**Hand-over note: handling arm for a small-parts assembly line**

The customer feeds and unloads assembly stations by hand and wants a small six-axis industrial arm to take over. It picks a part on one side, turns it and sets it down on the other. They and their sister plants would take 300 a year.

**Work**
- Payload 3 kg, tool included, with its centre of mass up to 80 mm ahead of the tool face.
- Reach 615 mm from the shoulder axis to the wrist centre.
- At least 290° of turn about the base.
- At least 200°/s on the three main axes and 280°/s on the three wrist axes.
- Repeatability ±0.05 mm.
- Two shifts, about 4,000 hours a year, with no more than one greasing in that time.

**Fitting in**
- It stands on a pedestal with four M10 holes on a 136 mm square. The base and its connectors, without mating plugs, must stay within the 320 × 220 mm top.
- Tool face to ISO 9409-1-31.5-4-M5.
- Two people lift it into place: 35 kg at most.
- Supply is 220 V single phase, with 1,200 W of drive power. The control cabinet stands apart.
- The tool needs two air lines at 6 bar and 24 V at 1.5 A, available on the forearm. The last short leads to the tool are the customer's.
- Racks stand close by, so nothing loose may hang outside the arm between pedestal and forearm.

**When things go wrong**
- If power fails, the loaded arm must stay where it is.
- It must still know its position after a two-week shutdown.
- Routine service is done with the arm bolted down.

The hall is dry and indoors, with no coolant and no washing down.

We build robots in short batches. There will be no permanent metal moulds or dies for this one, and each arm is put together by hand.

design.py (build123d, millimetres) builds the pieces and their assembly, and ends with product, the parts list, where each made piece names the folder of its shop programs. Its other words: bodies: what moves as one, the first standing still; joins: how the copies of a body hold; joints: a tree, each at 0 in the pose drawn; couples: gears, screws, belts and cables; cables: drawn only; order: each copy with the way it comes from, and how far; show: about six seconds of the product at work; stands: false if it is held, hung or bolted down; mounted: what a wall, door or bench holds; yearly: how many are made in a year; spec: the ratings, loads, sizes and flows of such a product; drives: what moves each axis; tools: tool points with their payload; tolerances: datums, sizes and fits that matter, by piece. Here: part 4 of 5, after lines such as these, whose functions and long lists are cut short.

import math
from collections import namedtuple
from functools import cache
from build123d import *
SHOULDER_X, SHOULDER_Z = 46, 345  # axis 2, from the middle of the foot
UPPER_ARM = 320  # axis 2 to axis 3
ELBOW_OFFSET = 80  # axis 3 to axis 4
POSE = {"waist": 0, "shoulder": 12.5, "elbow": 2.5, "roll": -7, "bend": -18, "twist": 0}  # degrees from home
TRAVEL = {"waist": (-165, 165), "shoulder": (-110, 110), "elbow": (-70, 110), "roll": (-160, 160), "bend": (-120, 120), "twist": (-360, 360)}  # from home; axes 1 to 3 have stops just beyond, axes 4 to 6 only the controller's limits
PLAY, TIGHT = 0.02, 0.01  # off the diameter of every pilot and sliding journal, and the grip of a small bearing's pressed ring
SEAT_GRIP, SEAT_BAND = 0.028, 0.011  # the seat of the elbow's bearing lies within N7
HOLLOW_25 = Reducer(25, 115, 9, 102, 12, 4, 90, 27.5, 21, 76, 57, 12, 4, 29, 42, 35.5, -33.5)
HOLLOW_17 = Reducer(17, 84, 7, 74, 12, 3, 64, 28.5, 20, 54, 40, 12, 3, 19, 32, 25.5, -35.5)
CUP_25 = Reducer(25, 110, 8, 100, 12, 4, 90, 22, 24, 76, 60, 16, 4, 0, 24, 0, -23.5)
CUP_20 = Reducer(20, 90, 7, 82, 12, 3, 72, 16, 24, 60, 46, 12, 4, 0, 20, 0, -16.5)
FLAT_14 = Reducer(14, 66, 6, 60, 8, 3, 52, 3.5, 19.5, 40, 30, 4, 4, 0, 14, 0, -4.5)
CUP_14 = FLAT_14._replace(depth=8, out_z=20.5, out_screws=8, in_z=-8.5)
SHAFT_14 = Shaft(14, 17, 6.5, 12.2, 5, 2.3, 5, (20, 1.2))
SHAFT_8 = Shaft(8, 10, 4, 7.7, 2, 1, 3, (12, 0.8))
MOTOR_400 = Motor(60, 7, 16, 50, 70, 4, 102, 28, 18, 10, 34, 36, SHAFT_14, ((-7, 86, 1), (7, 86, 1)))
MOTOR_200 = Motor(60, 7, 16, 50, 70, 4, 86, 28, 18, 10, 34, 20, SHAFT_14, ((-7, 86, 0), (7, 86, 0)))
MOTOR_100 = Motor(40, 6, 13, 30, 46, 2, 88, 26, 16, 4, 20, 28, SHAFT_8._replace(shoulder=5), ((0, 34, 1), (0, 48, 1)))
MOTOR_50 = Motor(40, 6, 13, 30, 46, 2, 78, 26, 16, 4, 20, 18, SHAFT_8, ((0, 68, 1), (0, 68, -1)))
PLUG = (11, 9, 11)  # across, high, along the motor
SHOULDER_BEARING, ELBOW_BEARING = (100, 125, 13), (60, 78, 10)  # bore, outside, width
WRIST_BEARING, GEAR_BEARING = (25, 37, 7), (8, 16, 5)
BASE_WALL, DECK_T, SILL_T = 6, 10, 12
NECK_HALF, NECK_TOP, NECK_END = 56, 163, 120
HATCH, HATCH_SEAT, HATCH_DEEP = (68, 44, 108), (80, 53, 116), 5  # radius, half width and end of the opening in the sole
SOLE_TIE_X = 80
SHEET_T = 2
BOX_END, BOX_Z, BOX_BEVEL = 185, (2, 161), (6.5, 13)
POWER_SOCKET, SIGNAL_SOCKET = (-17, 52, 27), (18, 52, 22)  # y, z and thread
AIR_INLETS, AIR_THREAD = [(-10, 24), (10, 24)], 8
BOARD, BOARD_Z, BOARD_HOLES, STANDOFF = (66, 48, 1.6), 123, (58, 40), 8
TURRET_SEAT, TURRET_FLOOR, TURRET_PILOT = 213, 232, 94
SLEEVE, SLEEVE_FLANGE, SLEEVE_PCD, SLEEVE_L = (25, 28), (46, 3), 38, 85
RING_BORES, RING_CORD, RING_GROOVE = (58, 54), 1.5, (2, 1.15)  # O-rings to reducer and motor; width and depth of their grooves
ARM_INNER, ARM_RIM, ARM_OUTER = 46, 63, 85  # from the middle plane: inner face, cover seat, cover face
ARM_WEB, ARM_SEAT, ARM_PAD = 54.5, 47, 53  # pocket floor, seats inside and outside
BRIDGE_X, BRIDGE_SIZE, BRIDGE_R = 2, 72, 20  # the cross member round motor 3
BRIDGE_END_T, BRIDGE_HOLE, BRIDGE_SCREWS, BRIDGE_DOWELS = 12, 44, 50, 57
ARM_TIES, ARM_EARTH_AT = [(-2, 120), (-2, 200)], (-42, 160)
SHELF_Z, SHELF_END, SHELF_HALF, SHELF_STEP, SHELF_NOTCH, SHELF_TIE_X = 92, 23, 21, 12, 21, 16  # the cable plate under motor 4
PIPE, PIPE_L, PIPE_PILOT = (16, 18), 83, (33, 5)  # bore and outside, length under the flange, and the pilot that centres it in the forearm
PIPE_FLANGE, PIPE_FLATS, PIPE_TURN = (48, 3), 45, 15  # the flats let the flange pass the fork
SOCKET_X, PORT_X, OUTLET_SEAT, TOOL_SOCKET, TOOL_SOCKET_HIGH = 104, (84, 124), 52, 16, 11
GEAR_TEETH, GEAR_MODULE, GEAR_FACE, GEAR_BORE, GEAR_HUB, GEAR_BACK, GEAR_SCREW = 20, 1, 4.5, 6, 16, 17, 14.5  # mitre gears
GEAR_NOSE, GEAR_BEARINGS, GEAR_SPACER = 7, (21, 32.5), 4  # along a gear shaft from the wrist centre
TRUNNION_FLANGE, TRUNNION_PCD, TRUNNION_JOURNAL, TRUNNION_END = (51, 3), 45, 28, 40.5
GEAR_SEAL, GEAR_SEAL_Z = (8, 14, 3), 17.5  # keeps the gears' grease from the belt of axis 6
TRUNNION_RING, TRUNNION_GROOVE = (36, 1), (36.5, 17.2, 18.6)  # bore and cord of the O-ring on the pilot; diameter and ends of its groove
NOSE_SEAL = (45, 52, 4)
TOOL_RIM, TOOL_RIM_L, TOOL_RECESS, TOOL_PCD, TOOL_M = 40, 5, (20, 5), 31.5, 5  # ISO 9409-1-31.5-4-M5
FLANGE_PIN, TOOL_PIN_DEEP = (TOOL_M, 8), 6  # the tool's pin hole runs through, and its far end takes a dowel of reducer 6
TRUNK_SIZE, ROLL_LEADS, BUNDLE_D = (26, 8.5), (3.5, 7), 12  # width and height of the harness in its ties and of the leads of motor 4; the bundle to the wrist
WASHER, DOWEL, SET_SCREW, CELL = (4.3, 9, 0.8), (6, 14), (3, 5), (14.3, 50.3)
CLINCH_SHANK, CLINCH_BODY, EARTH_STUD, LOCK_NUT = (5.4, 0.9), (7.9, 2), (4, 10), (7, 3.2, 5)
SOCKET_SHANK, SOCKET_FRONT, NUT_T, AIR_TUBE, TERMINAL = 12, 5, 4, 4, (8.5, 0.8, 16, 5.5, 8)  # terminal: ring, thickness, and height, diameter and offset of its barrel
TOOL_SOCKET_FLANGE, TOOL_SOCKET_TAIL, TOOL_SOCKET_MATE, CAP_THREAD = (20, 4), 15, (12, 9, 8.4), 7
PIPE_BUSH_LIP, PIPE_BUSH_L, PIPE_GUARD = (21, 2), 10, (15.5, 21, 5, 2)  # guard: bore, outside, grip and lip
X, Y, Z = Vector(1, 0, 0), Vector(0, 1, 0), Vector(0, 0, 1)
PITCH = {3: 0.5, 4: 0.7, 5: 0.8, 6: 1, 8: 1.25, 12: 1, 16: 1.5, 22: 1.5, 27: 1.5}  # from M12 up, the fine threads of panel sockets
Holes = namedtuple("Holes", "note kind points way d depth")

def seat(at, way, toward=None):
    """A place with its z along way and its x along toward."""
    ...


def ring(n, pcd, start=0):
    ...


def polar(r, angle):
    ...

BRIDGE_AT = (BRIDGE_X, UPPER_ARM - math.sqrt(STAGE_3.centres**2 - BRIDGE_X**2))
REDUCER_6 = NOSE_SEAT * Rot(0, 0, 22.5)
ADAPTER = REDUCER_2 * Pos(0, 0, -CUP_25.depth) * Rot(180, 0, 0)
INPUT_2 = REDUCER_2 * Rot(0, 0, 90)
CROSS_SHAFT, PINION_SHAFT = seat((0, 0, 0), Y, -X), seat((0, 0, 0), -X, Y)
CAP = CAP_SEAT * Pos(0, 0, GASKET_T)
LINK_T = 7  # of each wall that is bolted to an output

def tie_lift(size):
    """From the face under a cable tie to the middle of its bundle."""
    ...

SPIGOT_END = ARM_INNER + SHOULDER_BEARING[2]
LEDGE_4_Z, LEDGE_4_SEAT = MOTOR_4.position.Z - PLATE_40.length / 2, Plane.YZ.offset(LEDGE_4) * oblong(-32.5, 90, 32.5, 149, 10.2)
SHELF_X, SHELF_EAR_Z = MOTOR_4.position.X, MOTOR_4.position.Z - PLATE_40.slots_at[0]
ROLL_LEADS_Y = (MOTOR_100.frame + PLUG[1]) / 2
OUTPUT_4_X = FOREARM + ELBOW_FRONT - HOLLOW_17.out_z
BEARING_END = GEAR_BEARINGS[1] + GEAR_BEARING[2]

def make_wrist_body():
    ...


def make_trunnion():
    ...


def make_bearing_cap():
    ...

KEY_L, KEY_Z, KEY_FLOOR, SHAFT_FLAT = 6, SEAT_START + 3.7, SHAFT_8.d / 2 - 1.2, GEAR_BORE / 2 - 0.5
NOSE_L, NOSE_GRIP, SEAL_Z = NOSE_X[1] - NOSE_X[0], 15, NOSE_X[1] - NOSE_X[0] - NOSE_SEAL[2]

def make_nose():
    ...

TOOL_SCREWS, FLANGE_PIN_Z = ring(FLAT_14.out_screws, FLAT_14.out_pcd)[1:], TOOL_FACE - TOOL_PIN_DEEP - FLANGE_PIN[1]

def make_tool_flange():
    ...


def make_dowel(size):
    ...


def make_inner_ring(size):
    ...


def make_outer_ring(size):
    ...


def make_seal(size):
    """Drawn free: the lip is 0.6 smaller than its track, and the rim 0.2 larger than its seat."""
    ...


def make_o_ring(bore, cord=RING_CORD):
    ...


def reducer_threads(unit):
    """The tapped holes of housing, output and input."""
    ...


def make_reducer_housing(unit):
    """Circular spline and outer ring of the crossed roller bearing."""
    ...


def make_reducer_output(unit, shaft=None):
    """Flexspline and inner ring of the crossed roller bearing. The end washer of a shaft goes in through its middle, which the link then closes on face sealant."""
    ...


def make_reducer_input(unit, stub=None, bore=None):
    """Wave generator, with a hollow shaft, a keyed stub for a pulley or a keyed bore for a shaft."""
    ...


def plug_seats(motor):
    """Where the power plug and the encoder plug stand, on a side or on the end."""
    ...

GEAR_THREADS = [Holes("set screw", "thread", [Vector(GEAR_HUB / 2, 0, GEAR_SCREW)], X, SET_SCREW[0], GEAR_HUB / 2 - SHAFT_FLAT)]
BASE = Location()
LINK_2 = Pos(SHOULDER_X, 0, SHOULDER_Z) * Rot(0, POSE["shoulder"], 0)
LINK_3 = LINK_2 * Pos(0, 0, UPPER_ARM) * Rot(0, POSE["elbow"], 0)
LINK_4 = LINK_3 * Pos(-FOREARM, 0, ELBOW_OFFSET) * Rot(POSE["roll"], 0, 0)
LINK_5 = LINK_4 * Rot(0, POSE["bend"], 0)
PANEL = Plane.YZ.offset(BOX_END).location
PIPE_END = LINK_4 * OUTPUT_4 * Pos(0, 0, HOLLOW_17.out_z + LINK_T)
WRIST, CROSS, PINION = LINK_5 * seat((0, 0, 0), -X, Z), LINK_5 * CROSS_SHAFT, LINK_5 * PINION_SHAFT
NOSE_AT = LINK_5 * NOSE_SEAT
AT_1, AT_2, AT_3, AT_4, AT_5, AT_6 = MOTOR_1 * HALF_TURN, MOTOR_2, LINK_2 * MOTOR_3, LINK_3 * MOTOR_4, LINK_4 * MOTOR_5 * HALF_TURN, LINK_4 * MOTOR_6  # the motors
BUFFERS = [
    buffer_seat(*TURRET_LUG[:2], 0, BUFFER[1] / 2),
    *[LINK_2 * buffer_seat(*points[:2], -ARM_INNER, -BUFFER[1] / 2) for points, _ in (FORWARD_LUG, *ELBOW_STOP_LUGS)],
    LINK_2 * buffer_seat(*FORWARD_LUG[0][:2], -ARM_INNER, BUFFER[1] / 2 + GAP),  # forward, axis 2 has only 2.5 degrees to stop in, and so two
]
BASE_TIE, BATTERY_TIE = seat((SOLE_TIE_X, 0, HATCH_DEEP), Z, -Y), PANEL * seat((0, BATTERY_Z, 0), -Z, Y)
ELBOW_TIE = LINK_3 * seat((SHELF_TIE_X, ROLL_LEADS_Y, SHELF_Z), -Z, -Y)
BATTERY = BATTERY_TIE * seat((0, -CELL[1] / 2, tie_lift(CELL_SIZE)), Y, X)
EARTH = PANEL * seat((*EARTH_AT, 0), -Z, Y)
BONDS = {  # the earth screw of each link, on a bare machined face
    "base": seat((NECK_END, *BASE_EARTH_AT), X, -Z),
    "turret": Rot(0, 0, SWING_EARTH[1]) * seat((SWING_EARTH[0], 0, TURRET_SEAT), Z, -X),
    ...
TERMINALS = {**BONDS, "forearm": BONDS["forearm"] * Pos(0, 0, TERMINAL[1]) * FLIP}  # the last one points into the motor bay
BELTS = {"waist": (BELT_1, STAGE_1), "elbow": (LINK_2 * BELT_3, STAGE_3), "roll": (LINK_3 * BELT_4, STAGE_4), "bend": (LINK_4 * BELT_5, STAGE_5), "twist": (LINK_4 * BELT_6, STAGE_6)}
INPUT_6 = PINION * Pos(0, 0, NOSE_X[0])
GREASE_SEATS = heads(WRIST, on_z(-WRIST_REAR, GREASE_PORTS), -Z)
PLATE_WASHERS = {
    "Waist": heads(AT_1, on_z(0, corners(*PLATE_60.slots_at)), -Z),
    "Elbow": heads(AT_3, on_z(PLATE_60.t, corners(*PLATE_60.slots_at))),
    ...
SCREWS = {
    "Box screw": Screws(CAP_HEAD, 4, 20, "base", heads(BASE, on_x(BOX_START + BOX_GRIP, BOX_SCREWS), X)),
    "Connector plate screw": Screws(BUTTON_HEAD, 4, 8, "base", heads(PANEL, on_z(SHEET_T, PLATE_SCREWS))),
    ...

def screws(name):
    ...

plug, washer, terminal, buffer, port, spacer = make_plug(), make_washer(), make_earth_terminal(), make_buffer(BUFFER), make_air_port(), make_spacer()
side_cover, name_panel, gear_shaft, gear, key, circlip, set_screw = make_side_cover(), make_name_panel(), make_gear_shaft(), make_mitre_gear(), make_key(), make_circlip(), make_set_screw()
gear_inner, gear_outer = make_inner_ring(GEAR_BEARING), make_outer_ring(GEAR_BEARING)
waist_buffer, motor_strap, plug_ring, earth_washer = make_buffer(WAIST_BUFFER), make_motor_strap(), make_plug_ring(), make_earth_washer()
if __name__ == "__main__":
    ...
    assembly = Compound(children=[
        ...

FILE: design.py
        LINK_4 * CROSS_SHAFT * make_bearing_cap(),  # Bearing cap-1
        CROSS * Pos(0, 0, TRUNNION_JOURNAL) * make_inner_ring(WRIST_BEARING),  # Wrist bearing inner ring-1
        CROSS * Pos(0, 0, TRUNNION_JOURNAL) * make_outer_ring(WRIST_BEARING),  # Wrist bearing outer ring-1
        WRIST * make_wrist_body(),  # Wrist body-1
        *[place * plug_ring for place in GREASE_SEATS],  # Grease screw ring
        CROSS * make_trunnion(),  # Trunnion-1
        CROSS * Pos(0, 0, sum(TRUNNION_GROOVE[1:]) / 2) * make_o_ring(*TRUNNION_RING),  # Trunnion O-ring-1
        CROSS * Pos(0, 0, GEAR_SEAL_Z) * make_seal(GEAR_SEAL),  # Gear seal-1
        *[place * gear_shaft for place in (CROSS, PINION)],  # Gear shaft
        *[place * gear for place in (CROSS, PINION)],  # Mitre gear
        *[place * seat((SHAFT_FLAT + SET_SCREW[1], 0, GEAR_SCREW), X) * set_screw for place in (CROSS, PINION)],  # Set screw, thread lock
        *[place * seat((KEY_FLOOR, 0, KEY_Z), X, Z) * key for place in (CROSS, PINION)],  # Key
        *[place * Pos(0, 0, z) * gear_inner for place in (CROSS, PINION) for z in GEAR_BEARINGS],  # Gear bearing inner ring
        *[place * Pos(0, 0, z) * gear_outer for place in (CROSS, PINION) for z in GEAR_BEARINGS],  # Gear bearing outer ring
        *[place * Pos(0, 0, BEARING_END) * circlip for place in (CROSS, PINION)],  # Circlip
        *[place * Pos(0, 0, BEARING_END) * spacer for place in (CROSS, PINION)],  # Spacer
        LINK_5 * REDUCER_6 * make_reducer_housing(FLAT_14),  # Twist reducer housing-1
        NOSE_AT * make_reducer_output(FLAT_14, SHAFT_8),  # Twist reducer output-1
        INPUT_6 * make_reducer_input(FLAT_14, bore=SHAFT_8),  # Twist reducer input-1
        NOSE_AT * make_nose(),  # Nose-1
        NOSE_AT * Pos(0, 0, SEAL_Z) * make_seal(NOSE_SEAL),  # Nose seal-1
        NOSE_AT * make_tool_flange(),  # Tool flange-1
        NOSE_AT * Pos(TOOL_PCD / 2, 0, FLANGE_PIN_Z) * make_dowel(FLANGE_PIN),  # Flange pin-1
        *[place * washer for place in PLATE_WASHERS["Waist"]],  # Waist plate washer
        *[place * washer for place in PLATE_WASHERS["Elbow"]],  # Elbow plate washer
        *[place * washer for place in PLATE_WASHERS["Roll"]],  # Roll plate washer
        *[place * washer for place in PLATE_WASHERS["Bend"]],  # Bend plate washer
        *[place * washer for place in PLATE_WASHERS["Twist"]],  # Twist plate washer
        *[place * screw for place, screw in screws("Box screw")],  # Box screw
        *[place * screw for place, screw in screws("Connector plate screw")],  # Connector plate screw
        *[place * screw for place, screw in screws("Standoff screw")],  # Standoff screw
        *[place * screw for place, screw in screws("Board screw")],  # Board screw
        *[place * screw for place, screw in screws("Base tie screw")],  # Base tie screw
        *[place * screw for place, screw in screws("Sole plate screw")],  # Sole plate screw
        *[place * screw for place, screw in screws("Waist reducer screw, thread lock")],  # Waist reducer screw, thread lock
        *[place * screw for place, screw in screws("Waist motor screw, thread lock")],  # Waist motor screw, thread lock
        *[place * screw for place, screw in screws("Waist plate screw, thread lock")],  # Waist plate screw, thread lock
        *[place * screw for place, screw in screws("Waist motor end screw, thread lock")],  # Waist motor end screw, thread lock
        *[place * screw for place, screw in screws("Waist pulley screw, thread lock")],  # Waist pulley screw, thread lock
        *[place * screw for place, screw in screws("Waist output screw, thread lock")],  # Waist output screw, thread lock
        *[place * screw for place, screw in screws("Sleeve screw, thread lock")],  # Sleeve screw, thread lock
        *[place * screw for place, screw in screws("Turret screw, thread lock")],  # Turret screw, thread lock
        *[place * screw for place, screw in screws("Shoulder reducer screw, thread lock")],  # Shoulder reducer screw, thread lock
        *[place * screw for place, screw in screws("Motor flange screw, thread lock")],  # Motor flange screw, thread lock
        *[place * screw for place, screw in screws("Shoulder motor screw, thread lock")],  # Shoulder motor screw, thread lock
        *[place * screw for place, screw in screws("Shoulder output screw, thread lock")],  # Shoulder output screw, thread lock
        *[place * screw for place, screw in screws("Elbow reducer screw, thread lock")],  # Elbow reducer screw, thread lock
        *[place * screw for place, screw in screws("Elbow motor screw, thread lock")],  # Elbow motor screw, thread lock
        *[place * screw for place, screw in screws("Elbow plate screw, thread lock")],  # Elbow plate screw, thread lock
        *[place * screw for place, screw in screws("Bridge screw, thread lock")],  # Bridge screw, thread lock
        *[place * screw for place, screw in screws("Retainer screw, thread lock")],  # Retainer screw, thread lock
        *[place * screw for place, screw in screws("Pivot screw, thread lock")],  # Pivot screw, thread lock
        *[place * screw for place, screw in screws("Arm tie screw")],  # Arm tie screw
        *[place * screw for place, screw in screws("Drive cover screw")],  # Drive cover screw
        *[place * screw for place, screw in screws("Cable cover screw")],  # Cable cover screw
        *[place * screw for place, screw in screws("Elbow motor end screw, thread lock")],  # Elbow motor end screw, thread lock
        *[place * screw for place, screw in screws("Elbow input end screw, thread lock")],  # Elbow input end screw, thread lock
        *[place * screw for place, screw in screws("Elbow output screw, thread lock")],  # Elbow output screw, thread lock
        *[place * screw for place, screw in screws("Roll reducer screw, thread lock")],  # Roll reducer screw, thread lock
        *[place * screw for place, screw in screws("Roll motor screw, thread lock")],  # Roll motor screw, thread lock
        *[place * screw for place, screw in screws("Roll plate screw, thread lock")],  # Roll plate screw, thread lock
        *[place * screw for place, screw in screws("Elbow tie screw")],  # Elbow tie screw
        *[place * screw for place, screw in screws("Elbow cover screw")],  # Elbow cover screw
        *[place * screw for place, screw in screws("Roll motor end screw, thread lock")],  # Roll motor end screw, thread lock
        *[place * screw for place, screw in screws("Roll pulley screw, thread lock")],  # Roll pulley screw, thread lock
        *[place * screw for place, screw in screws("Roll output screw, thread lock")],  # Roll output screw, thread lock
        *[place * screw for place, screw in screws("Guard screw")],  # Guard screw
        *[place * screw for place, screw in screws("Bend reducer screw, thread lock")],  # Bend reducer screw, thread lock
        *[place * screw for place, screw in screws("Bearing cap screw, thread lock")],  # Bearing cap screw, thread lock
        *[place * screw for place, screw in screws("Bend motor screw, thread lock")],  # Bend motor screw, thread lock
        *[place * screw for place, screw in screws("Twist motor screw, thread lock")],  # Twist motor screw, thread lock
        *[place * screw for place, screw in screws("Bend plate screw, thread lock")],  # Bend plate screw, thread lock
        *[place * screw for place, screw in screws("Twist plate screw, thread lock")],  # Twist plate screw, thread lock
        *[place * screw for place, screw in screws("Side cover screw")],  # Side cover screw
        *[place * screw for place, screw in screws("Bend motor end screw, thread lock")],  # Bend motor end screw, thread lock
        *[place * screw for place, screw in screws("Bend input end screw, thread lock")],  # Bend input end screw, thread lock
        *[place * screw for place, screw in screws("Twist motor end screw, thread lock")],  # Twist motor end screw, thread lock
        *[place * screw for place, screw in screws("Twist input end screw, thread lock")],  # Twist input end screw, thread lock
        *[place * screw for place, screw in screws("Bend output screw, thread lock")],  # Bend output screw, thread lock
        *[place * screw for place, screw in screws("Trunnion screw, thread lock")],  # Trunnion screw, thread lock
        *[place * screw for place, screw in screws("Grease screw")],  # Grease screw
        *[place * screw for place, screw in screws("Nose screw, thread lock")],  # Nose screw, thread lock
        *[place * screw for place, screw in screws("Flange screw, thread lock")],  # Flange screw, thread lock
        *[place * screw for place, screw in screws("Shoulder motor end screw, thread lock")],  # Shoulder motor end screw, thread lock
        *[place * screw for place, screw in screws("Pinion end screw, thread lock")],  # Pinion end screw, thread lock
        *[place * screw for place, screw in screws("Base earth screw")],  # Base earth screw
        *[place * screw for place, screw in screws("Turret earth screw")],  # Turret earth screw
        *[place * screw for place, screw in screws("Upper arm earth screw")],  # Upper arm earth screw
        *[place * screw for place, screw in screws("Elbow housing earth screw")],  # Elbow housing earth screw
        *[place * screw for place, screw in screws("Forearm earth screw")],  # Forearm earth screw
    ])


# ================================================================ harness
# It lies in two flat rows where it is tied (in the base, under motor 2 and in the upper arm), and round and loose where it moves. Its braided wrap is left out
# Axis 1 twists 460 of it, from the base's tie to the straps on motor 2. It crosses axis 2 on the axis, behind the motor, where it slides on the cover's tape and its length hardly changes.
# From the arm's upper tie to the bush at the far end of the cable pipe 520 or more are free: axis 3 winds and unwinds a coil in the elbow housing, and axis 4 twists it.
# Every lead to the connector plate has a loop in the rear box, so that the plate comes out by 100 and the cell is changed with the robot in its place.
def way(frame, direction):
    return (frame * Pos(direction)).position - frame.position


def plain(vector):
    return [round(value, 4) for value in Vector(vector)]


def stations(body, frame, *rows):
    """Points and headings of a cable on one link."""
    return [(body, (frame * Pos(at)).position, way(frame, Vector(heading)).normalized()) for at, heading in rows]


POWER, SIGNAL, AIR, BOND = "orange plastic", "green plastic", "blue plastic", "yellow plastic"
LARGE_LEAD, SMALL_LEAD, ENCODER_LEAD, TOOL_LEAD, EARTH_LEAD = 4.5, 3.5, 3.5, 3.5, 2.5
ROWS = {  # each lead's diameter, and its place in the round bundles that it belongs to: through axis 1, over axes 2 and 3, and through axis 4
    1: {"power 2": (LARGE_LEAD, (-4.7, 4.1)), "earth": (EARTH_LEAD, (-4.7, 0.6), (-6.1, 0.4), (-4.5, -0.2)), "power 6": (SMALL_LEAD, (-1.8, 1.4), (-3.7, 2.2), (-2.8, 2.2)),
        "power 5": (SMALL_LEAD, (-0.6, 4.7), (-1.8, 5.2), (-0.1, 4.2)), "power 4": (SMALL_LEAD, (1.7, 2), (0.5, 1.9)), "tool": (TOOL_LEAD, (3.1, 5.5), (2, 5.3), (3.2, 2.5)),
        "power 3": (LARGE_LEAD, (5.8, 2.2), (4.7, 2.1))},
    -1: {"encoder 2": (ENCODER_LEAD, (-6.1, -2.9)), "encoder 6": (ENCODER_LEAD, (-3.8, -5.5), (-4.3, -4.1), (-2.6, -3.4)), "air 1": (AIR_TUBE, (-1.8, -2.4), (-2, -1.1), (0.1, -0.2)),
         "air 2": (AIR_TUBE, (0.2, -5.9), (-0.8, -5.6), (1.1, -3.9)), "encoder 5": (ENCODER_LEAD, (2, -2.6), (1.7, -1.9), (4, -1.7)), "encoder 4": (ENCODER_LEAD, (3.9, -5.5), (2.9, -5.2)),
         "encoder 3": (ENCODER_LEAD, (6.2, -2.8), (5.2, -2.5))},
}
FLAT, IN_SLEEVE, IN_ARM, IN_PIPE = range(4)
LEADS = {}  # diameter, and the place in each lay
for layer, row in ROWS.items():
    edge = -sum(d for d, *_ in row.values()) / 2
    for name, (d, *places) in row.items():
        LEADS[name], edge = (d, [(edge + d / 2, layer * d / 2 + TRUNK_SIZE[1] / 2 - LARGE_LEAD), *places]), edge + d


def laid(body, frame, lay, *rows):
    """Stations of the trunk: its middle, its heading and the way of its rows."""
    return [(body, frame * seat(at, heading, across), lay) for at, heading, across in rows]


SILL_RUN, ARM_RUN, SHELF_RUN = SILL_T + 6, ARM_RIM + tie_lift(TRUNK_SIZE), SHELF_Z - tie_lift(ROLL_LEADS)
UNDER_MOTOR_2, LOOP_FROM = SHOULDER_Z - (MOTOR_400.frame + TRUNK_SIZE[1]) / 2, AT_2.position.Y + MOTOR_400.length - MOTOR_400.end_r
LOOP_R, BEND_R, COIL_R, BOW_X = 20, 26, 37, -40
RISER_X, SERVICE_Z, SERVICE_R = NECK_END + 2, 96, 17  # where the harness stands in the rear box, and the height and radius at which it turns over
IN_BOX = laid("base", BASE, FLAT, *[((RISER_X + SERVICE_R * (1 + cos), -4, SERVICE_Z + SERVICE_R * sin), (-sin, 0, cos), Y) for cos, sin in ring(8, 2)[1:5]])

IN_BASE = [
    *laid("base", BASE, FLAT, ((RISER_X, 0, SILL_RUN + LOOP_R), -Z, Y), ((RISER_X - LOOP_R, 0, SILL_RUN), -X, Y), ((SOLE_TIE_X, 0, HATCH_DEEP + tie_lift(TRUNK_SIZE)), -X, Y)),
    *laid("base", BASE, IN_SLEEVE, ((BOW_X + BEND_R, 0, SILL_RUN), -X, Y), ((BOW_X, 0, SILL_RUN + BEND_R), Z, Y)),
    *laid("base", BASE, IN_SLEEVE, *[((0, 0, TURRET_SEAT - SLEEVE_L + 22 * k), Z, polar(1, 90 - 22.5 * k)) for k in range(3)]),
    *laid("turret", BASE, IN_SLEEVE, *[((0, 0, TURRET_SEAT - SLEEVE_L + 22 * k), Z, polar(1, 90 - 22.5 * k)) for k in (3, 4)]),
]
OVER_SHOULDER = [
    *laid("turret", BASE, IN_SLEEVE, ((SHOULDER_X / 2, 0, TURRET_FLOOR + 17), (2, 0, 1), X)),
    *laid("turret", BASE, FLAT, ((SHOULDER_X, 0, UNDER_MOTOR_2 - BEND_R), Z, X), ((SHOULDER_X, BEND_R, UNDER_MOTOR_2), Y, X), ((SHOULDER_X, LOOP_FROM, UNDER_MOTOR_2), Y, X),
          ((SHOULDER_X, LOOP_FROM + 14, UNDER_MOTOR_2 + 6), (0, 1, 1), X)),
    *laid("turret", BASE, IN_ARM, ((SHOULDER_X, LOOP_FROM + LOOP_R, SHOULDER_Z + 4), Z, X)),
    *laid("upper arm", LINK_2, IN_ARM, ((-2, LOOP_FROM + LOOP_R, 46), Z, X)),
    *laid("upper arm", LINK_2, FLAT, ((ARM_TIES[0][0], ARM_RUN, ARM_TIES[0][1]), Z, X)),
]
UP_ARM = [
    *laid("upper arm", LINK_2, FLAT, ((ARM_TIES[1][0], ARM_RUN, ARM_TIES[1][1]), Z, X)),
    *laid("upper arm", LINK_2, IN_ARM, ((8, ARM_RUN, UPPER_ARM + 8 - BEND_R), Z, X), ((8, ARM_RUN - BEND_R, UPPER_ARM + 8), -Y, X)),
]
IN_ELBOW = laid("elbow housing", LINK_3, IN_ARM, ((-12, 19, 9), (-1, -0.4, -0.1), -Y), ((-34, 10, -13), (0, -0.2, -1), -Y), ((0, 4, -COIL_R), X, (0, -1, -1.7)),
                ((COIL_R, 0, 0), Z, (1, 1, 0)), ((40, 0, 36), Z, Y))
THROUGH_PIPE = [
    *laid("elbow housing", LINK_3, IN_PIPE, ((41, 0, ELBOW_OFFSET - BEND_R), Z, Y), ((41 - BEND_R, 0, ELBOW_OFFSET), -X, Y)),
    *laid("forearm", LINK_4, IN_PIPE, *[((OUTPUT_4_X - LINK_T + x, 0, 0), -X, Y) for x in (PIPE_L, -PIPE_FLANGE[1] - PIPE_BUSH_LIP[1])]),
]
TO_ELBOW = IN_BASE + OVER_SHOULDER
TO_ROLL = TO_ELBOW + UP_ARM + IN_ELBOW
TO_WRIST = TO_ROLL + THROUGH_PIPE


def strand(name, trunk):
    """One lead along stations of the trunk."""
    return [(body, (place * Pos(*LEADS[name][1][lay])).position, way(place, Z)) for body, place, lay in trunk]


INSIDE = BOX_END + SHEET_T - SOCKET_SHANK  # where the sockets take their wires
BOARD_TOP, ENCODER_ROW = BOX_END - STANDOFF - BOARD[2], 9
ENCODER_PLUGS = {axis: 8 * axis - 28 for axis in range(1, 7)}  # y of the board's socket for each axis
BATTERY_PLUGS, SIGNAL_PLUG = [(-20, -17), (-9, -17)], (11, -17)  # on the board, along y and z
POWER_POLES = {axis: polar(7, angle) for axis, angle in {1: 130, 2: 190, 3: 10, 4: 70, 5: 310, 6: 250}.items()}
MOTORS = {1: ("base", AT_1, MOTOR_400, -Z), 2: ("turret", AT_2, MOTOR_400, -Z), 3: ("upper arm", AT_3, MOTOR_200, Z),  # with the way in which the leads enter the plugs
          4: ("elbow housing", AT_4, MOTOR_100, X), 5: ("forearm", AT_5, MOTOR_50, -Z), 6: ("forearm", AT_6, MOTOR_50, -Z)}
LINKS = {"base": BASE, "turret": BASE, "upper arm": LINK_2, "elbow housing": LINK_3, "forearm": LINK_4}


def via(body, *rows):
    return stations(body, LINKS[body], *rows)


def to_plug(axis, k, rows):
    """The last of a lead, up to the mouth of a motor's power plug (0) or encoder plug (1)."""
    body, place, motor, entry = MOTORS[axis]
    middle = (plug_seats(motor)[k] * Pos(0, 0, PLUG[1] / 2)).position
    return via(body, *rows) + stations(body, place, (middle - entry * (PLUG[0] if motor.plugs[k][2] else PLUG[1]) / 2, entry))


def from_plate(y, z, aside):
    """A lead leaves its socket and turns up into its loop."""
    return via("base", ((INSIDE, y, z), -X), ((INSIDE - LOOP_R, y + aside, z + LOOP_R), (0, aside / LOOP_R, 1)))


def power_lead(axis, trunk, *rows):
    y, z = POWER_POLES[axis]
    start = from_plate(POWER_SOCKET[0] + y, POWER_SOCKET[1] + z, 3 if trunk else -5)
    return LARGE_LEAD if axis <= 3 else SMALL_LEAD, POWER, start + strand(f"power {axis}", trunk and IN_BOX + trunk) + to_plug(axis, 0, rows)


def encoder_lead(axis, trunk, *rows):
    y, run = ENCODER_PLUGS[axis], strand(f"encoder {axis}", trunk)
    start = [((BOARD_TOP, y, BOARD_Z + ENCODER_ROW), -X)]
    if run:
        start += [((RISER_X + 22, 1.2 * y, BOARD_Z + 28), (-1, math.copysign(0.3, y), 0)), ((RISER_X + abs(y) / 2, math.copysign(46, y), SERVICE_Z), -Z)]
    return ENCODER_LEAD, SIGNAL, via("base", *start) + run + to_plug(axis, 1, rows)


def service(name, finish, inlet, x, tail, *rows):
    """A lead or tube from the connector plate to its outlet on the forearm."""
    return LEADS[name][0], finish, from_plate(*inlet, -inlet[0] / 3) + strand(name, IN_BOX + TO_WRIST) + via("forearm", *rows, ((x, 0, OUTLET_SEAT - tail), Z))


def barrel(body, heading, place=None):
    return stations(body, place or TERMINALS[body], ((TERMINAL[4], 0, TERMINAL[2]), heading))


def earth_lead(start, route, end):
    return EARTH_LEAD, BOND, barrel(start, Z) + route + barrel(end, -Z)


BESIDE_60, BESIDE_40 = [(motor.frame + PLUG[1]) / 2 for motor in (MOTOR_400, MOTOR_50)]
HARNESS = [
    power_lead(1, [], ((155, -33, 114), Z), ((135, -33, 135), -X), ((113, -BESIDE_60, 110), (-0.3, 0, -1))),
    encoder_lead(1, [], ((157, -36, 110), -Z), ((160, -44, 64), -Z), ((144, -44, 48), -X), ((122, -44, 74), (-0.6, 0, 1)), ((96, -42, 94), -X)),
    power_lead(2, IN_BASE, ((SHOULDER_X - BESIDE_60, 2, SHOULDER_Z - 7 - BEND_R), Z), ((SHOULDER_X - BESIDE_60, 2 + BEND_R, SHOULDER_Z - 7), Y)),
    encoder_lead(2, IN_BASE, ((SHOULDER_X - BESIDE_60, -4, SHOULDER_Z + 7 - BEND_R), Z), ((SHOULDER_X - BESIDE_60, BEND_R - 4, SHOULDER_Z + 7), Y)),
    power_lead(3, TO_ELBOW, ((10, ARM_RUN, 140), (0, -0.3, 1))),
    encoder_lead(3, TO_ELBOW, ((8, ARM_RUN - 6, 141), (0, -0.5, 1))),
    power_lead(4, TO_ROLL, ((38, 18, 64), (-0.25, 0.45, 1)), ((SHELF_TIE_X, ROLL_LEADS_Y, SHELF_RUN - ENCODER_LEAD / 2), -X)),
    encoder_lead(4, TO_ROLL, ((42, 18, 66), (-0.25, 0.45, 1)), ((SHELF_TIE_X, ROLL_LEADS_Y, SHELF_RUN + SMALL_LEAD / 2), -X), ((SHELF_X + MOTOR_100.plugs[1][1], ROLL_LEADS_Y, LEDGE_4_Z), Z)),
    power_lead(5, TO_WRIST, ((139, 3, -14), (-1, 0, -1.3)), ((120, 3, -BESIDE_40), -X), ((96, 3, -BESIDE_40), -X)),
    encoder_lead(5, TO_WRIST, ((140, 7, 11), (-1, 0.2, 1.4)), ((120, 9, BESIDE_40), -X), ((88, 7, BESIDE_40), (-1, 0.3, 0))),
    power_lead(6, TO_WRIST, ((138, -3, -15), (-1, -0.2, -1.3))),
    encoder_lead(6, TO_WRIST, ((140, -6, 13), (-1, -0.2, 1.6))),
    service("tool", "grey plastic", (SIGNAL_SOCKET[0] - 4, SIGNAL_SOCKET[1] - 4), SOCKET_X, TOOL_SOCKET_TAIL, ((139, 3, 12), (-1, 0, 1.5)), ((119, 0, 24), -X)),
    service("air 1", AIR, AIR_INLETS[0], PORT_X[0], SOCKET_SHANK, ((138, 0, 14), (-1, 0, 1.8)), ((120, -5, 25), -X), ((100, -4, 23), (-1, 0.2, 0))),
    service("air 2", AIR, AIR_INLETS[1], PORT_X[1], SOCKET_SHANK, ((137, 3, 16), (-1, 0, 1.3))),
    (6, SIGNAL, via("base", ((BOARD_TOP, SIGNAL_PLUG[0], BOARD_Z + SIGNAL_PLUG[1]), -X), ((147, 17, 80), (0, 0.2, -1)), ((INSIDE, SIGNAL_SOCKET[0] + 2, SIGNAL_SOCKET[1] + 2), X))),
    (1.2, "red plastic", stations("base", BATTERY, ((0, 0, CELL[1]), Z), ((0, -12, CELL[1] + 6), -Y)) + via("base", ((164, 0, 92), (0, -1, 0.3)), ((BOARD_TOP, BATTERY_PLUGS[0][0] + 1, BOARD_Z + BATTERY_PLUGS[0][1]), X))),
    (1.2, "black plastic", stations("base", BATTERY, ((0, 0, 0), -Z), ((0, -12, -6), -Y)) + via("base", ((156, -28, 93), (0, 0.4, 1)), ((BOARD_TOP, BATTERY_PLUGS[0][0] - 1, BOARD_Z + BATTERY_PLUGS[0][1]), X))),
    (EARTH_LEAD, BOND, via("base", ((INSIDE, *POWER_SOCKET[:2]), -X), ((148, 4, 42), Y)) + barrel("base", -Z, EARTH)),
    (EARTH_LEAD, BOND, barrel("base", Z, EARTH) + via("base", ((157, 28, 47), Z), ((160, 27, 100), Z), ((153, 37, 112), (-0.7, 1, 0)), ((146, 47, 100), -Z), ((148, 42, 66), -Z)) + barrel("base", -Z)),
    earth_lead("base", via("base", ((148, 30, 55), -Y), ((133, 3, 57), (-1, -1.5, -0.5))) + strand("earth", IN_BASE) + via("turret", ((-5, -3, 232), Z), ((-12.5, -11.5, 243), (-1, -1, 0))), "turret"),
    earth_lead("turret", via("turret", ((4, -15, 256), (1, 0.3, 0.3))) + strand("earth", OVER_SHOULDER[1:]) + via("upper arm", ((-22, 91, 150), (-1, 0, 0.7))), "upper arm"),
    earth_lead("upper arm", via("upper arm", ((-22, 91, 170), (1, 0, 0.7))) + strand("earth", UP_ARM), "elbow housing"),
    earth_lead("elbow housing", via("elbow housing", ((-16, 11, -8), (-1, 0, -1.2))) + strand("earth", IN_ELBOW[2:] + THROUGH_PIPE), "forearm"),
]


# ================================================================ product
def every(name, count=None):
    return [f"{name}-{k + 1}" for k in range(count or len(SCREWS[name].places))]


def one(*names):
    return [f"{name}-1" for name in names]


def made(name, material, finish):
    return {name: {"folder": name.lower().replace(" ", "_"), "material": material, "finish": finish}}


def threads(features, male=False):
    return [{"male": male, "d": h.d, "pitch": PITCH[h.d], "from": plain(at), "to": plain(at - h.way * h.depth)} for h in features if h.kind in ("tap", "thread") for at in h.points]


def centre_thread(d, top, length, male=False, outward=Z):
    return threads([Holes("", "thread", [Z * top], outward, d, length)], male)


def bought(name, material, finish, grams, tapped=(), **more):
    return {"bought": name, "material": material, "finish": finish, "grams": grams, **({"threads": list(tapped)} if tapped else {}), **more}


def reducer(axis, unit, name, grams, stub=None):
    tapped = [threads(holes) for holes in reducer_threads(unit)]
    if stub:
        tapped[2] = centre_thread(stub.end_m, unit.in_z - stub.seat, 2.2 * stub.end_m, outward=-Z)
    parts = zip(("housing", "output", "input"), ("grey steel", "bright steel", "bright steel"), grams, tapped)
    return {f"{axis} reducer {part}": bought(f"strain wave reducer, {name}", "alloy steel", finish, mass, holes) for part, finish, mass, holes in parts}


def servo(axis, motor, rating, grams):
    name, shaft = f"AC servo motor {rating}, 220 V, 3000 rpm, 17-bit absolute encoder, short type {motor.length} long, keyed shaft {motor.shaft.d} x {motor.shaft.shoulder + motor.shaft.seat:.1f}", motor.shaft
    end = centre_thread(shaft.end_m, shaft.shoulder + shaft.seat, 2.2 * shaft.end_m)
    return {f"{axis} stator": bought(name, "aluminium", "black paint", grams[0]), f"{axis} rotor": bought(name, "steel", "bright steel", grams[1], end),
            f"{axis} brake": bought(name, "steel", "grey steel", grams[2]), f"{axis} encoder": bought(name, "PBT-GF30", "black plastic", grams[3]),
            f"{axis} motor plug": bought(name, "PBT-GF30", "grey plastic", 4)}


def bearing(place, name, grams):
    return {f"{place} bearing {part} ring": bought(name, "bearing steel", "ground steel", mass) for part, mass in zip(("inner", "outer"), grams)}


def belt(axis, grams):
    stage = BELTS[axis.lower()][1]
    name = f"timing belt HTD {stage.tooth.pitch}M, {stage.tooth.belt} wide, endless, {2 * stage.centres + stage.teeth * stage.tooth.pitch} long"
    return {f"{axis} belt": bought(name, "rubber", "black rubber", grams, flexible=True)}


RED, BAR, STEEL, SHEET, LIGHT_SHEET, ACETAL = "#d00808 paint", "aluminium 6061-T6", "steel C45", "steel DC01", "aluminium 5052-H32", "acetal (POM)"
CAST = "aluminium A356"  # the foundry delivers it heat treated to T6
AIR_PORT = bought("bulkhead air port M8, M5 to 4 mm push-in, 10 bar", "brass", "nickel", 6, centre_thread(AIR_THREAD, 0, SOCKET_SHANK, True))
TIE = bought("cable tie 3.6 x 150, screw eye M4, nylon, 180 N", "PA6", "white plastic", 0.8, flexible=True)
PIECES = {}
for group in (
    *[made(name, CAST, RED) for name in ("Base", "Rear box", "Turret", "Arm drive side", "Arm cable side", "Drive cover", "Cable cover", "Elbow housing", "Elbow cover", "Forearm", "Side cover")],
    made("Wrist body", BAR, RED),
    *[made(name, BAR, "aluminium") for name in ("Swing plate", "Motor flange", "Bearing cap", "Waist pulley", "Waist motor pulley", "Elbow pulley", "Roll pulley", "Roll motor pulley", "Wrist pulley")],
    *[made(name, STEEL, "blackened steel") for name in ("Elbow pivot", "Trunnion", "Gear shaft", "Stop post", "Tool flange")],
    made("Nose", BAR, "black anodised"),
    *[made(name, SHEET, "zinc steel") for name in ("Sole plate", "Large motor plate", "Small motor plate")],
    *[made(name, SHEET, RED) for name in ("Connector plate", "Bearing retainer")],
    made("Bay guard", LIGHT_SHEET, RED), made("Cable plate", LIGHT_SHEET, "aluminium"),
    made("Cable pipe", BAR, "aluminium"),
    *[made(name, ACETAL, "white plastic") for name in ("Cable sleeve", "Shoulder bush", "Elbow bush")],
    *[made(name, "foam", "black rubber") for name in ("Box gasket", "Elbow gasket")],
    made("Name panel", "ABS", "#26282a plastic"),
    made("Encoder board", "FR4", "green plastic"),
    reducer("Waist", HOLLOW_25, "size 25 with hollow shaft 29, 100 to 1, 67 N m, tilting moment 258 N m", (1428, 420, 200)),
    reducer("Shoulder", CUP_25, "high-torque cup type, size 25, 100 to 1, 87 N m", (950, 340, 210)),
    reducer("Elbow", CUP_20, "cup type, size 20 with input shaft, 100 to 1, 40 N m", (620, 210, 140), SHAFT_14),
    reducer("Roll", HOLLOW_17, "size 17 with hollow shaft 19, 100 to 1, 24 N m", (700, 180, 100)),
    reducer("Bend", CUP_14, "cup type, size 14 with input shaft, 80 to 1, 7.8 N m", (260, 100, 50), SHAFT_8),
    reducer("Twist", FLAT_14, "flat, size 14 with dowel hole, 80 to 1, 5.4 N m", (215, 90, 40)),
    # The shaft of motor 2 stands in the grease of its reducer, so this motor is ordered with a lip seal in its flange
    *[servo(axis, MOTOR_400, f"400 W, 1.27 N m, 2.8 A, 24 V brake 1.3 N m{option}", (800, 330, 430, 90)) for axis, option in (("Waist", ""), ("Shoulder", ", with shaft oil seal"))],
    servo("Elbow", MOTOR_200, "200 W, 0.64 N m, 1.6 A, 24 V brake 1.3 N m", (520, 220, 430, 90)),
    servo("Roll", MOTOR_100, "100 W, 0.32 N m, 0.9 A, 24 V brake 0.32 N m", (290, 90, 170, 40)),
    *[servo(axis, MOTOR_50, "50 W, 0.16 N m, 0.6 A, 24 V brake 0.32 N m", (200, 65, 170, 40)) for axis in ("Bend", "Twist")],
    bearing("Shoulder", "sealed ball bearing 6820-2RS, 100 x 125 x 13", (125, 185)),
    bearing("Elbow", "sealed ball bearing 6812-2RS, 60 x 78 x 10", (43, 60)),
    bearing("Wrist", "sealed ball bearing 6805-2RS, 25 x 37 x 7", (8, 14)),
    bearing("Gear", "sealed ball bearing 688-2RS, 8 x 16 x 5", (1.4, 2.6)),
    belt("Waist", 11), belt("Elbow", 16), belt("Roll", 3), belt("Bend", 3), belt("Twist", 4),
    {name: {"bought": f"{screw.standard} M{screw.m}x{screw.length}"} for name, screw in SCREWS.items()},
    {f"{axis} plate washer": {"bought": "ISO7089 M4"} for axis in PLATE_WASHERS},
    {
        "Large end washer": bought("shaft end washer 5.3 x 20 x 1.2", "steel", "zinc steel", 2.8),
        "Small end washer": bought("shaft end washer 3.3 x 12 x 0.8", "steel", "zinc steel", 0.7),
        "Dowel": {"bought": f"ISO2338 {DOWEL[0]}x{DOWEL[1]}"},
        "Stop pin": bought("hardened dowel pin 12 m6 x 40, steel, ISO 8734", "steel", "ground steel", 35),
        "Flange pin": {"bought": f"ISO2338 {FLANGE_PIN[0]}x{FLANGE_PIN[1]}"},
        "Set screw, thread lock": {"bought": f"ISO4026 M{SET_SCREW[0]}x{SET_SCREW[1]}"},
        **{f"{place} O-ring": {"bought": f"ORING {bore}x{RING_CORD}"} for place, bore in zip(("Reducer", "Motor"), RING_BORES)},
        "Trunnion O-ring": {"bought": f"ORING {TRUNNION_RING[0]}x{TRUNNION_RING[1]}"},
        "Grease screw ring": bought("flat sealing ring DIN 7603 A 5 x 9 x 1, copper", "copper", "copper", 0.4),
        "Key": bought("parallel key DIN6885 A 2 x 2 x 6, steel C45", STEEL, "bright steel", 0.2),
        "Spacer": bought("spacer ring 8 x 10 x 4", "steel", "bright steel", 0.9),
        "Circlip": bought("snap ring without lugs for bore 16, groove 16.8 x 1.1", "spring steel", "blackened steel", 0.6, flexible=True),
        "Mitre gear": bought("mitre bevel gear module 1, 20 teeth, bore 6, case hardened", "case-hardening steel 16MnCr5", "bright steel", 14, threads(GEAR_THREADS)),
        "Nose seal": bought("rotary shaft seal 45 x 52 x 4, nbr", "rubber NBR", "black rubber", 3),
        "Gear seal": bought("rotary shaft seal 8 x 14 x 3, nbr", "rubber NBR", "black rubber", 0.6),
        "Slide tape": bought("self-adhesive nylon wear tape, 50 wide, 0.5 thick, cut to 80", "PA6", "white plastic", 2.3),
        "Waist buffer": bought("polyurethane buffer block 35 x 30 x 15, 95 Shore A", "polyurethane rubber", "black rubber", 18),
        "Buffer": bought("polyurethane buffer block 25 x 30 x 15, 95 Shore A", "polyurethane rubber", "black rubber", 13),
        "Harness tie": TIE, "Elbow tie": TIE, "Battery tie": TIE,
        "Motor strap": bought("cable tie 3.6 x 300, heat-stabilised nylon, 180 N", "PA6", "white plastic", 1.4, flexible=True),
        "Clinch nut": {"bought": "CLINCH M4"},
        "Earth stud": {"bought": f"STUD M{EARTH_STUD[0]}x{EARTH_STUD[1]}"},
        "Earth nut": {"bought": f"ISO10511 M{EARTH_STUD[0]}"},
        "Gasket stop": bought("spacer ring 4.3 x 7 x 1", "steel", "zinc steel", 0.2),
        "Pipe bush": bought("slit rubber cable bush for a 16 mm hole, 12 mm bundle", "rubber NBR", "black rubber", 1.2),
        "Pipe guard": bought("push-on end bush for 18 mm tube, nylon", "PA6", "white plastic", 0.9),
        "Standoff": bought("brass board spacer M3 x 8, tapped through", "brass", "brass", 1.3, centre_thread(3, STANDOFF, STANDOFF)),
        "Power socket": bought("keyed push-pull panel socket M27, 37 poles, 250 V 10 A", "zinc", "nickel", 55, centre_thread(POWER_SOCKET[2], 0, SOCKET_SHANK, True)),
        "Power socket nut": bought("panel nut M27 x 1.5", "brass", "nickel", 10, centre_thread(POWER_SOCKET[2], NUT_T, NUT_T)),
        "Signal socket": bought("keyed push-pull panel socket M22, 26 poles, 60 V 2 A", "zinc", "nickel", 38, centre_thread(SIGNAL_SOCKET[2], 0, SOCKET_SHANK, True)),
        "Signal socket nut": bought("panel nut M22 x 1.5", "brass", "nickel", 8, centre_thread(SIGNAL_SOCKET[2], NUT_T, NUT_T)),
        "Tool socket": bought("M12 panel socket, 8 poles, 30 V 2 A, thread M16 x 1.5", "brass", "nickel", 21,
                              centre_thread(TOOL_SOCKET, 0, TOOL_SOCKET_TAIL, True) + centre_thread(TOOL_SOCKET_MATE[0], TOOL_SOCKET_FLANGE[1], TOOL_SOCKET_MATE[1])),
        "Tool socket cap": bought("screw cap for an M12 socket", "PA6", "#d00808 plastic", 2, centre_thread(TOOL_SOCKET_MATE[0], TOOL_SOCKET_FLANGE[1], CAP_THREAD, True)),
        "Air inlet": AIR_PORT, "Air outlet": AIR_PORT,
        "Air inlet nut": {"bought": "ISO4035 M8"},
        "Earth terminal": bought("crimp ring terminal M4, angled, 2.5-4 mm2", "copper", "tin", 2),
        "Earth washer": bought("serrated lock washer DIN 6798 A, 4.3 x 8, spring steel", "spring steel", "zinc steel", 0.2),
        "Encoder battery": bought("primary lithium cell AA 3.6 V 2.4 Ah with PTC protection, leads and plug", "steel", "violet plastic", 19),
    },
):
    PIECES.update(group)


def motor_parts(axis):
    return one(f"{axis} stator", f"{axis} brake", f"{axis} encoder") + every(f"{axis} motor plug", 2)


def rings(place, k=1):
    return [f"{place} bearing inner ring-{k}", f"{place} bearing outer ring-{k}"]


BODIES = {
    "base": one("Base"),
    "waist rotor": one("Waist rotor", "Waist motor pulley", "Large end washer"),
    "waist input": one("Waist reducer input", "Waist pulley"),
    "turret": one("Turret", "Waist reducer output", "Swing plate", "Cable sleeve", "Shoulder reducer housing", "Motor flange", "Reducer O-ring", "Motor O-ring", "Shoulder bearing inner ring", "Shoulder bush")
    + ["Stop pin-1", "Buffer-1", *every("Motor strap", 2), *motor_parts("Shoulder")],
    "shoulder rotor": ["Shoulder rotor-1", "Shoulder reducer input-1", "Large end washer-4"],
    "upper arm": one("Arm drive side", "Arm cable side", "Drive cover", "Cable cover", "Shoulder reducer output", "Shoulder bearing outer ring", "Elbow reducer housing", "Elbow belt", "Elbow pivot",
                     "Bearing retainer", "Elbow bush", "Elbow bearing inner ring", "Slide tape")
    + ["Large motor plate-2", *every("Buffer", 5)[1:], *every("Dowel", 2), *every("Name panel", 2), *every("Harness tie", 3)[1:], *every("Elbow plate washer", 4), *motor_parts("Elbow")],
    "elbow rotor": ["Elbow rotor-1", "Elbow pulley-1", "Large end washer-2"],
    "elbow input": ["Elbow reducer input-1", "Elbow pulley-2", "Large end washer-3"],
    "elbow housing": one("Elbow housing", "Elbow cover", "Elbow gasket", "Elbow reducer output", "Elbow bearing outer ring", "Cable plate", "Elbow tie", "Roll reducer housing", "Roll belt",
                         "Small motor plate") + ["Clinch nut-3", *every("Gasket stop", 8)[4:], *every("Roll plate washer", 4), *motor_parts("Roll")],
    "roll rotor": one("Roll rotor", "Roll motor pulley", "Small end washer"),
    "roll input": one("Roll reducer input", "Roll pulley"),
    "forearm": one("Forearm", "Roll reducer output", "Cable pipe", "Pipe bush", "Pipe guard", "Bay guard", "Tool socket", "Tool socket cap", "Bend reducer housing", "Bearing cap", "Wrist bearing outer ring",
                   "Bend belt", "Twist belt")
    + ["Small motor plate-2", "Small motor plate-3", *every("Side cover", 2), *every("Air outlet", 2), *every("Bend plate washer", 4), *every("Twist plate washer", 4), *motor_parts("Bend"), *motor_parts("Twist")],
    "bend rotor": ["Bend rotor-1", "Wrist pulley-1", "Small end washer-2"],
    "bend input": ["Bend reducer input-1", "Wrist pulley-2", "Small end washer-3"],
    "twist rotor": ["Twist rotor-1", "Wrist pulley-3", "Small end washer-4"],
    "wrist": one("Wrist body", "Bend reducer output", "Trunnion", "Wrist bearing inner ring", "Twist reducer housing", "Nose", "Nose seal", "Gear seal", "Trunnion O-ring")
    + [*every("Gear bearing outer ring", 4), *every("Circlip", 2), *every("Grease screw ring", 2)],
    "cross shaft": one("Gear shaft", "Mitre gear", "Set screw, thread lock", "Key", "Spacer") + ["Wrist pulley-4", "Small end washer-5", *every("Gear bearing inner ring", 2)],
    "pinion shaft": ["Gear shaft-2", "Mitre gear-2", "Set screw, thread lock-2", "Key-2", "Spacer-2", "Twist reducer input-1", "Small end washer-6", *every("Gear bearing inner ring", 4)[2:]],
    "flange": one("Tool flange", "Twist reducer output", "Flange pin"),
}
for name, screw in SCREWS.items():
    BODIES[screw.body] += every(name)
BOND_TERMINALS = dict(zip(BONDS, every("Earth terminal", 6)[1:]))
BOND_WASHERS = dict(zip(BONDS, every("Earth washer", len(BONDS))))
for name in BONDS:
    BODIES[name] += [BOND_TERMINALS[name], BOND_WASHERS[name]]


def hinge(name, on, moves, frame, axis=Z):
    limits = {"range": [end - POSE[name] for end in TRAVEL[name]]} if name in TRAVEL else {}
    return {"name": name, "type": "hinge", "on": on, "moves": moves, "at": plain(frame.position), "axis": plain(way(frame, axis)), **limits}


def spinner(name, on, frame):
    return hinge(name, on, name, frame)


def reduction(follows, axis, ratio):
    return {"follows": follows, "drive": axis.lower(), "ratio": ratio, "between": one(f"{axis} reducer input", f"{axis} reducer output"), "unit": True}


def belted(axis, driven, pulleys):
    return {"follows": f"{axis.lower()} rotor", "drive": driven, "between": pulleys, "belt": f"{axis} belt-1"}


def drive(axis, rated, peak, speed, **more):
    return {"joint": axis.lower(), "by": one(f"{axis} stator", f"{axis} rotor"), "rated": rated, "peak": peak, "speed": speed, "brake": True, **more}


def put(copies, frame=BASE, direction=Z, travel=260):
    return {"put": [copies] if isinstance(copies, str) else copies, "from": plain(way(frame, direction)), "travel": travel}


def drive_in(name, travel=260, copies=slice(None)):
    """The step that fits screws along their own axis."""
    return put(every(name)[copies], SCREWS[name].places[copies][0], Z, travel)


def group(name, first, *steps):
    return {"group": name, "steps": [{"put": [first] if isinstance(first, str) else first}, *steps]}


def unit(axis):
    return one(f"{axis} reducer housing", f"{axis} reducer output", f"{axis} reducer input")


def motor_set(axis, place, plate, pulley, washer):
    """A motor with its plate and pulley, built on the bench."""
    return group(f"{axis.lower()} drive", [*motor_parts(axis), f"{axis} rotor-1"], put(plate, place), drive_in(f"{axis} motor screw, thread lock"), put(pulley, place), put(washer, place),
                 drive_in(f"{axis} motor end screw, thread lock"))


def plate_screws(axis, travel=260):
    return [put(every(f"{axis} plate washer", 4), PLATE_WASHERS[axis][0], Z, travel), drive_in(f"{axis} plate screw, thread lock", travel)]


def wind(axis):
    """An endless belt is laid over both pulleys with its motor slid in, and tensioned before the plate's screws are tightened"""
    return {"put": [f"{axis} belt-1"], "in_place": "wound"}


def geared_shaft(name, k, frame):
    return group(name, f"Gear shaft-{k}", put(rings("Gear", 2 * k - 1), frame, -Z), put(rings("Gear", 2 * k), frame))


def bond(body):
    return [put(BOND_TERMINALS[body], BONDS[body]), put(BOND_WASHERS[body], BONDS[body]), drive_in(f"{body.capitalize()} earth screw")]


# The harness is made up on the bench with crimped contacts, and laid link by link as the arm grows; the housings of its plugs are clipped on once it is through.
# Each link goes on with its zero marks in line. The cable side finds its place on the shoulder's bearing and is screwed tight, and so is the pivot in the elbow's bearing.
# Only then are the dowel holes drilled 5.8 through the pilots into the solid cross member, and reamed through both halves. The gear room is greased before the trunnion shuts it.
ORDER = [
    {"put": ["Base-1"]},
    put(unit("Waist")), drive_in("Waist reducer screw, thread lock"), put(every("Waist buffer", 2)), put("Stop post-1"),
    put("Swing plate-1"), drive_in("Waist output screw, thread lock"), put("Waist pulley-1", BASE, -Z), drive_in("Waist pulley screw, thread lock"), put("Cable sleeve-1"), drive_in("Sleeve screw, thread lock"),
    *bond("turret"), group("turret", "Turret-1", put("Stop pin-1", BASE, -Z), put("Buffer-1", BUFFERS[0])),
    put("@turret"), drive_in("Turret screw, thread lock"),
    motor_set("Waist", AT_1, "Large motor plate-1", "Waist motor pulley-1", "Large end washer-1"),
    put("@waist drive", BASE, X), *plate_screws("Waist"), wind("Waist"), *bond("base"),
    group("shoulder drive", unit("Shoulder"), put("Reducer O-ring-1", ADAPTER), put("Motor flange-1", ADAPTER), drive_in("Motor flange screw, thread lock"), put("Motor O-ring-1", ADAPTER),
          put([*motor_parts("Shoulder"), "Shoulder rotor-1"], ADAPTER), drive_in("Shoulder motor screw, thread lock"), put("Large end washer-4", INPUT_2), drive_in("Shoulder motor end screw, thread lock")),
    put("@shoulder drive", BASE, -Y), drive_in("Shoulder reducer screw, thread lock"),
    group("drive side", "Arm drive side-1", put(unit("Elbow"), BASE, Y), drive_in("Elbow reducer screw, thread lock"), put(every("Buffer", 5)[1:], BASE, Y)),
    put("@drive side", BASE, -Y), drive_in("Shoulder output screw, thread lock"),
    motor_set("Elbow", AT_3, "Large motor plate-2", "Elbow pulley-1", "Large end washer-2"),
    put("@elbow drive", BASE, -Y), *plate_screws("Elbow"), put("Elbow pulley-2", BASE, -Y), put("Large end washer-3", BASE, -Y), drive_in("Elbow input end screw, thread lock"), wind("Elbow"),
    motor_set("Roll", AT_4, "Small motor plate-1", "Roll motor pulley-1", "Small end washer-1"),
    group("cable plate", "Cable plate-1", put("Clinch nut-3", ELBOW_TIE, -Z), put("Elbow tie-1", ELBOW_TIE), drive_in("Elbow tie screw")),
    group("elbow", "Elbow housing-1", put(rings("Elbow"), BASE, Y), put(unit("Roll"), LINK_3, -X), drive_in("Roll reducer screw, thread lock"), put("Roll pulley-1", LINK_3, X), drive_in("Roll pulley screw, thread lock"),
          put("@roll drive", LINK_3, X), wind("Roll"), put("@cable plate", LINK_3, X), *plate_screws("Roll")),
    put("@elbow", BASE, Y), drive_in("Elbow output screw, thread lock"), *bond("elbow housing"),
    group("cable side", "Arm cable side-1", put(rings("Shoulder"), BASE, -Y), put("Bearing retainer-1", BASE, -Y), drive_in("Retainer screw, thread lock")),
    put("@cable side", BASE, Y), drive_in("Bridge screw, thread lock"),
    put("Elbow pivot-1", BASE, Y), drive_in("Pivot screw, thread lock"), put(every("Dowel", 2), BASE, Y), put(one("Shoulder bush", "Elbow bush"), BASE, Y),
    put(every("Harness tie", 3)[1:], BASE, Y), drive_in("Arm tie screw"), {"put": every("Motor strap", 2), "in_place": "tied"}, *bond("upper arm"),
    put("Forearm-1", LINK_4, -X), put("Cable pipe-1", PIPE_END), drive_in("Roll output screw, thread lock"), put("Pipe bush-1", PIPE_END), put("Pipe guard-1", PIPE_END, -Z), *bond("forearm"),
    put(["Tool socket-1", *every("Air outlet", 2)], LINK_4), put("Tool socket cap-1", LINK_4),
    put("Bay guard-1", LINK_4), drive_in("Guard screw"),
    geared_shaft("pinion shaft", 2, PINION),
    group("wrist body", "Wrist body-1", put(every("Grease screw ring", 2), GREASE_SEATS[0]), drive_in("Grease screw")),
    put("@wrist body", LINK_5, -X), put(unit("Bend"), LINK_4, -Y), drive_in("Bend reducer screw, thread lock"), drive_in("Bend output screw, thread lock"),
    put("@pinion shaft", PINION), put("Circlip-2", PINION), put("Spacer-2", PINION), {"put": ["Key-2"], "path": [plain(way(PINION, X * 2)), plain(way(PINION, Z * 60))]},
    {"put": ["Mitre gear-2"], "path": [plain(way(PINION, -Z * 10.5)), plain(way(PINION, X * 100))]}, put("Set screw, thread lock-2", PINION, X),
    geared_shaft("cross shaft", 1, CROSS),
    group("trunnion", "Trunnion-1", put("@cross shaft", CROSS), put("Circlip-1", CROSS), put("Gear seal-1", CROSS, -Z), put("Mitre gear-1", CROSS, -Z), put("Set screw, thread lock-1", CROSS, X),
          put("Trunnion O-ring-1", CROSS, -Z), put("Spacer-1", CROSS), put("Key-1", CROSS, X)),
    put("@trunnion", CROSS), drive_in("Trunnion screw, thread lock"), group("bearing cap", "Bearing cap-1", put(rings("Wrist"), CROSS, -Z)), put("@bearing cap", CROSS), drive_in("Bearing cap screw, thread lock"),
    motor_set("Bend", AT_5, "Small motor plate-2", "Wrist pulley-1", "Small end washer-2"),
    put("@bend drive", AT_5), *plate_screws("Bend"), put("Wrist pulley-2", AT_5), put("Small end washer-3", AT_5), drive_in("Bend input end screw, thread lock"), wind("Bend"),
    motor_set("Twist", AT_6, "Small motor plate-3", "Wrist pulley-3", "Small end washer-4"),
    put("@twist drive", AT_6), *plate_screws("Twist"), put("Wrist pulley-4", AT_6), put("Small end washer-5", AT_6), drive_in("Twist input end screw, thread lock"), wind("Twist"),
    put(unit("Twist"), NOSE_AT), put("Small end washer-6", NOSE_AT), drive_in("Pinion end screw, thread lock"), put("Flange pin-1", NOSE_AT),
    put("Nose-1", NOSE_AT), drive_in("Nose screw, thread lock"), put("Nose seal-1", NOSE_AT), put("Tool flange-1", NOSE_AT), drive_in("Flange screw, thread lock"),
    put("Side cover-1", AT_5), drive_in("Side cover screw", copies=slice(4)), put("Side cover-2", AT_6), drive_in("Side cover screw", copies=slice(4, 8)),

    put("Elbow gasket-1", LINK_3 * CAP), put(every("Gasket stop", 8)[4:], LINK_3 * CAP), put("Elbow cover-1", LINK_3 * CAP), drive_in("Elbow cover screw"),
    put("Drive cover-1", BASE, -Y), drive_in("Drive cover screw"), put("Name panel-1", BASE, -Y),
    group("cable cover", "Cable cover-1", put("Slide tape-1", BASE, -Y)), put("@cable cover", BASE, Y), drive_in("Cable cover screw"), put("Name panel-2", BASE, Y),
    put("Box gasket-1", PANEL), put(every("Gasket stop", 4), PANEL), put("Rear box-1", PANEL), drive_in("Box screw"),
    group("connector plate", "Connector plate-1", put(["Earth stud-1", "Clinch nut-2"], PANEL), put([*one("Power socket", "Signal socket"), *every("Air inlet", 2)], PANEL),
          put([*one("Power socket nut", "Signal socket nut"), *every("Air inlet nut", 2)], PANEL, -Z), put("Earth terminal-1", EARTH), put("Earth nut-1", EARTH),
          put("Battery tie-1", BATTERY_TIE), put("Encoder battery-1", BATTERY), drive_in("Base tie screw", copies=slice(1, 2)),
          put(every("Standoff", 4), PANEL, -Z), drive_in("Standoff screw"), put("Encoder board-1", PANEL, -Z), drive_in("Board screw")),
    put("@connector plate", PANEL), drive_in("Connector plate screw"),
    group("sole plate", "Sole plate-1", put("Clinch nut-1", BASE, -Z), put("Harness tie-1"), drive_in("Base tie screw", copies=slice(1))),
    put("@sole plate", BASE, -Z), drive_in("Sole plate screw"),
]
PRESSED = [
    ("Elbow bearing outer ring-1", "Elbow housing-1"), ("Wrist bearing outer ring-1", "Bearing cap-1"), ("Nose seal-1", "Nose-1"), ("Pipe bush-1", "Cable pipe-1"), ("Earth stud-1", "Connector plate-1"),
    *zip(every("Clinch nut", 3), one("Sole plate", "Connector plate", "Cable plate")),
    *[(dowel_pin, arm) for dowel_pin in every("Dowel", 2) for arm in one("Arm drive side", "Arm cable side")],
    ("Stop pin-1", "Turret-1"), ("Flange pin-1", "Twist reducer output-1"), ("Pipe guard-1", "Cable pipe-1"), ("Gear seal-1", "Trunnion-1"),
    *zip(every("Gear bearing inner ring", 4), ["Gear shaft-1"] * 2 + ["Gear shaft-2"] * 2),
]
GLUED = [("Name panel-1", "Drive cover-1"), ("Name panel-2", "Cable cover-1"), ("Slide tape-1", "Cable cover-1"),
         *zip(every("Waist buffer", 2) + every("Buffer", 5), one("Base", "Base", "Turret", *["Arm drive side"] * 4))]


def tolerances(features, *datums, more=()):
    """Bored and reamed holes are H7, but for the seat of the elbow's bearing, which lies within N7, and placed from the face that the piece seats on."""
    fits = [{"at": plain(at - h.way * h.depth / 2), "d": h.d, "size": [-SEAT_BAND, SEAT_BAND] if h.d == ELBOW_BEARING[1] - SEAT_GRIP else "H7", "position": 0.026 if h.kind == "ream" else 0.06}
            for h in features if h.kind in ("bore", "ream") for at in h.points]
    return {"general": "ISO 2768-mK", "datums": [plain(at) for at in datums], "features": [*fits, *more]}


SHOULDER_JOURNAL = {"at": plain((SHOULDER_X, (ARM_INNER + SPIGOT_END) / 2, SHOULDER_Z)), "d": SHOULDER_BEARING[0] - PLAY, "size": "h7", "position": 0.06}
BRIDGE_FACE = (BRIDGE_X, ARM_SEAT, BRIDGE_AT[1] + BRIDGE_DOWELS / 2)
PIPE_ROUNDS = [{"at": plain(-Z * PIPE_PILOT[1] / 2), "d": PIPE_PILOT[0] - PLAY, "size": "h7"}, {"at": plain(-Z * PIPE_L / 2), "d": PIPE[1], "size": "h9", "position": 0.1}]
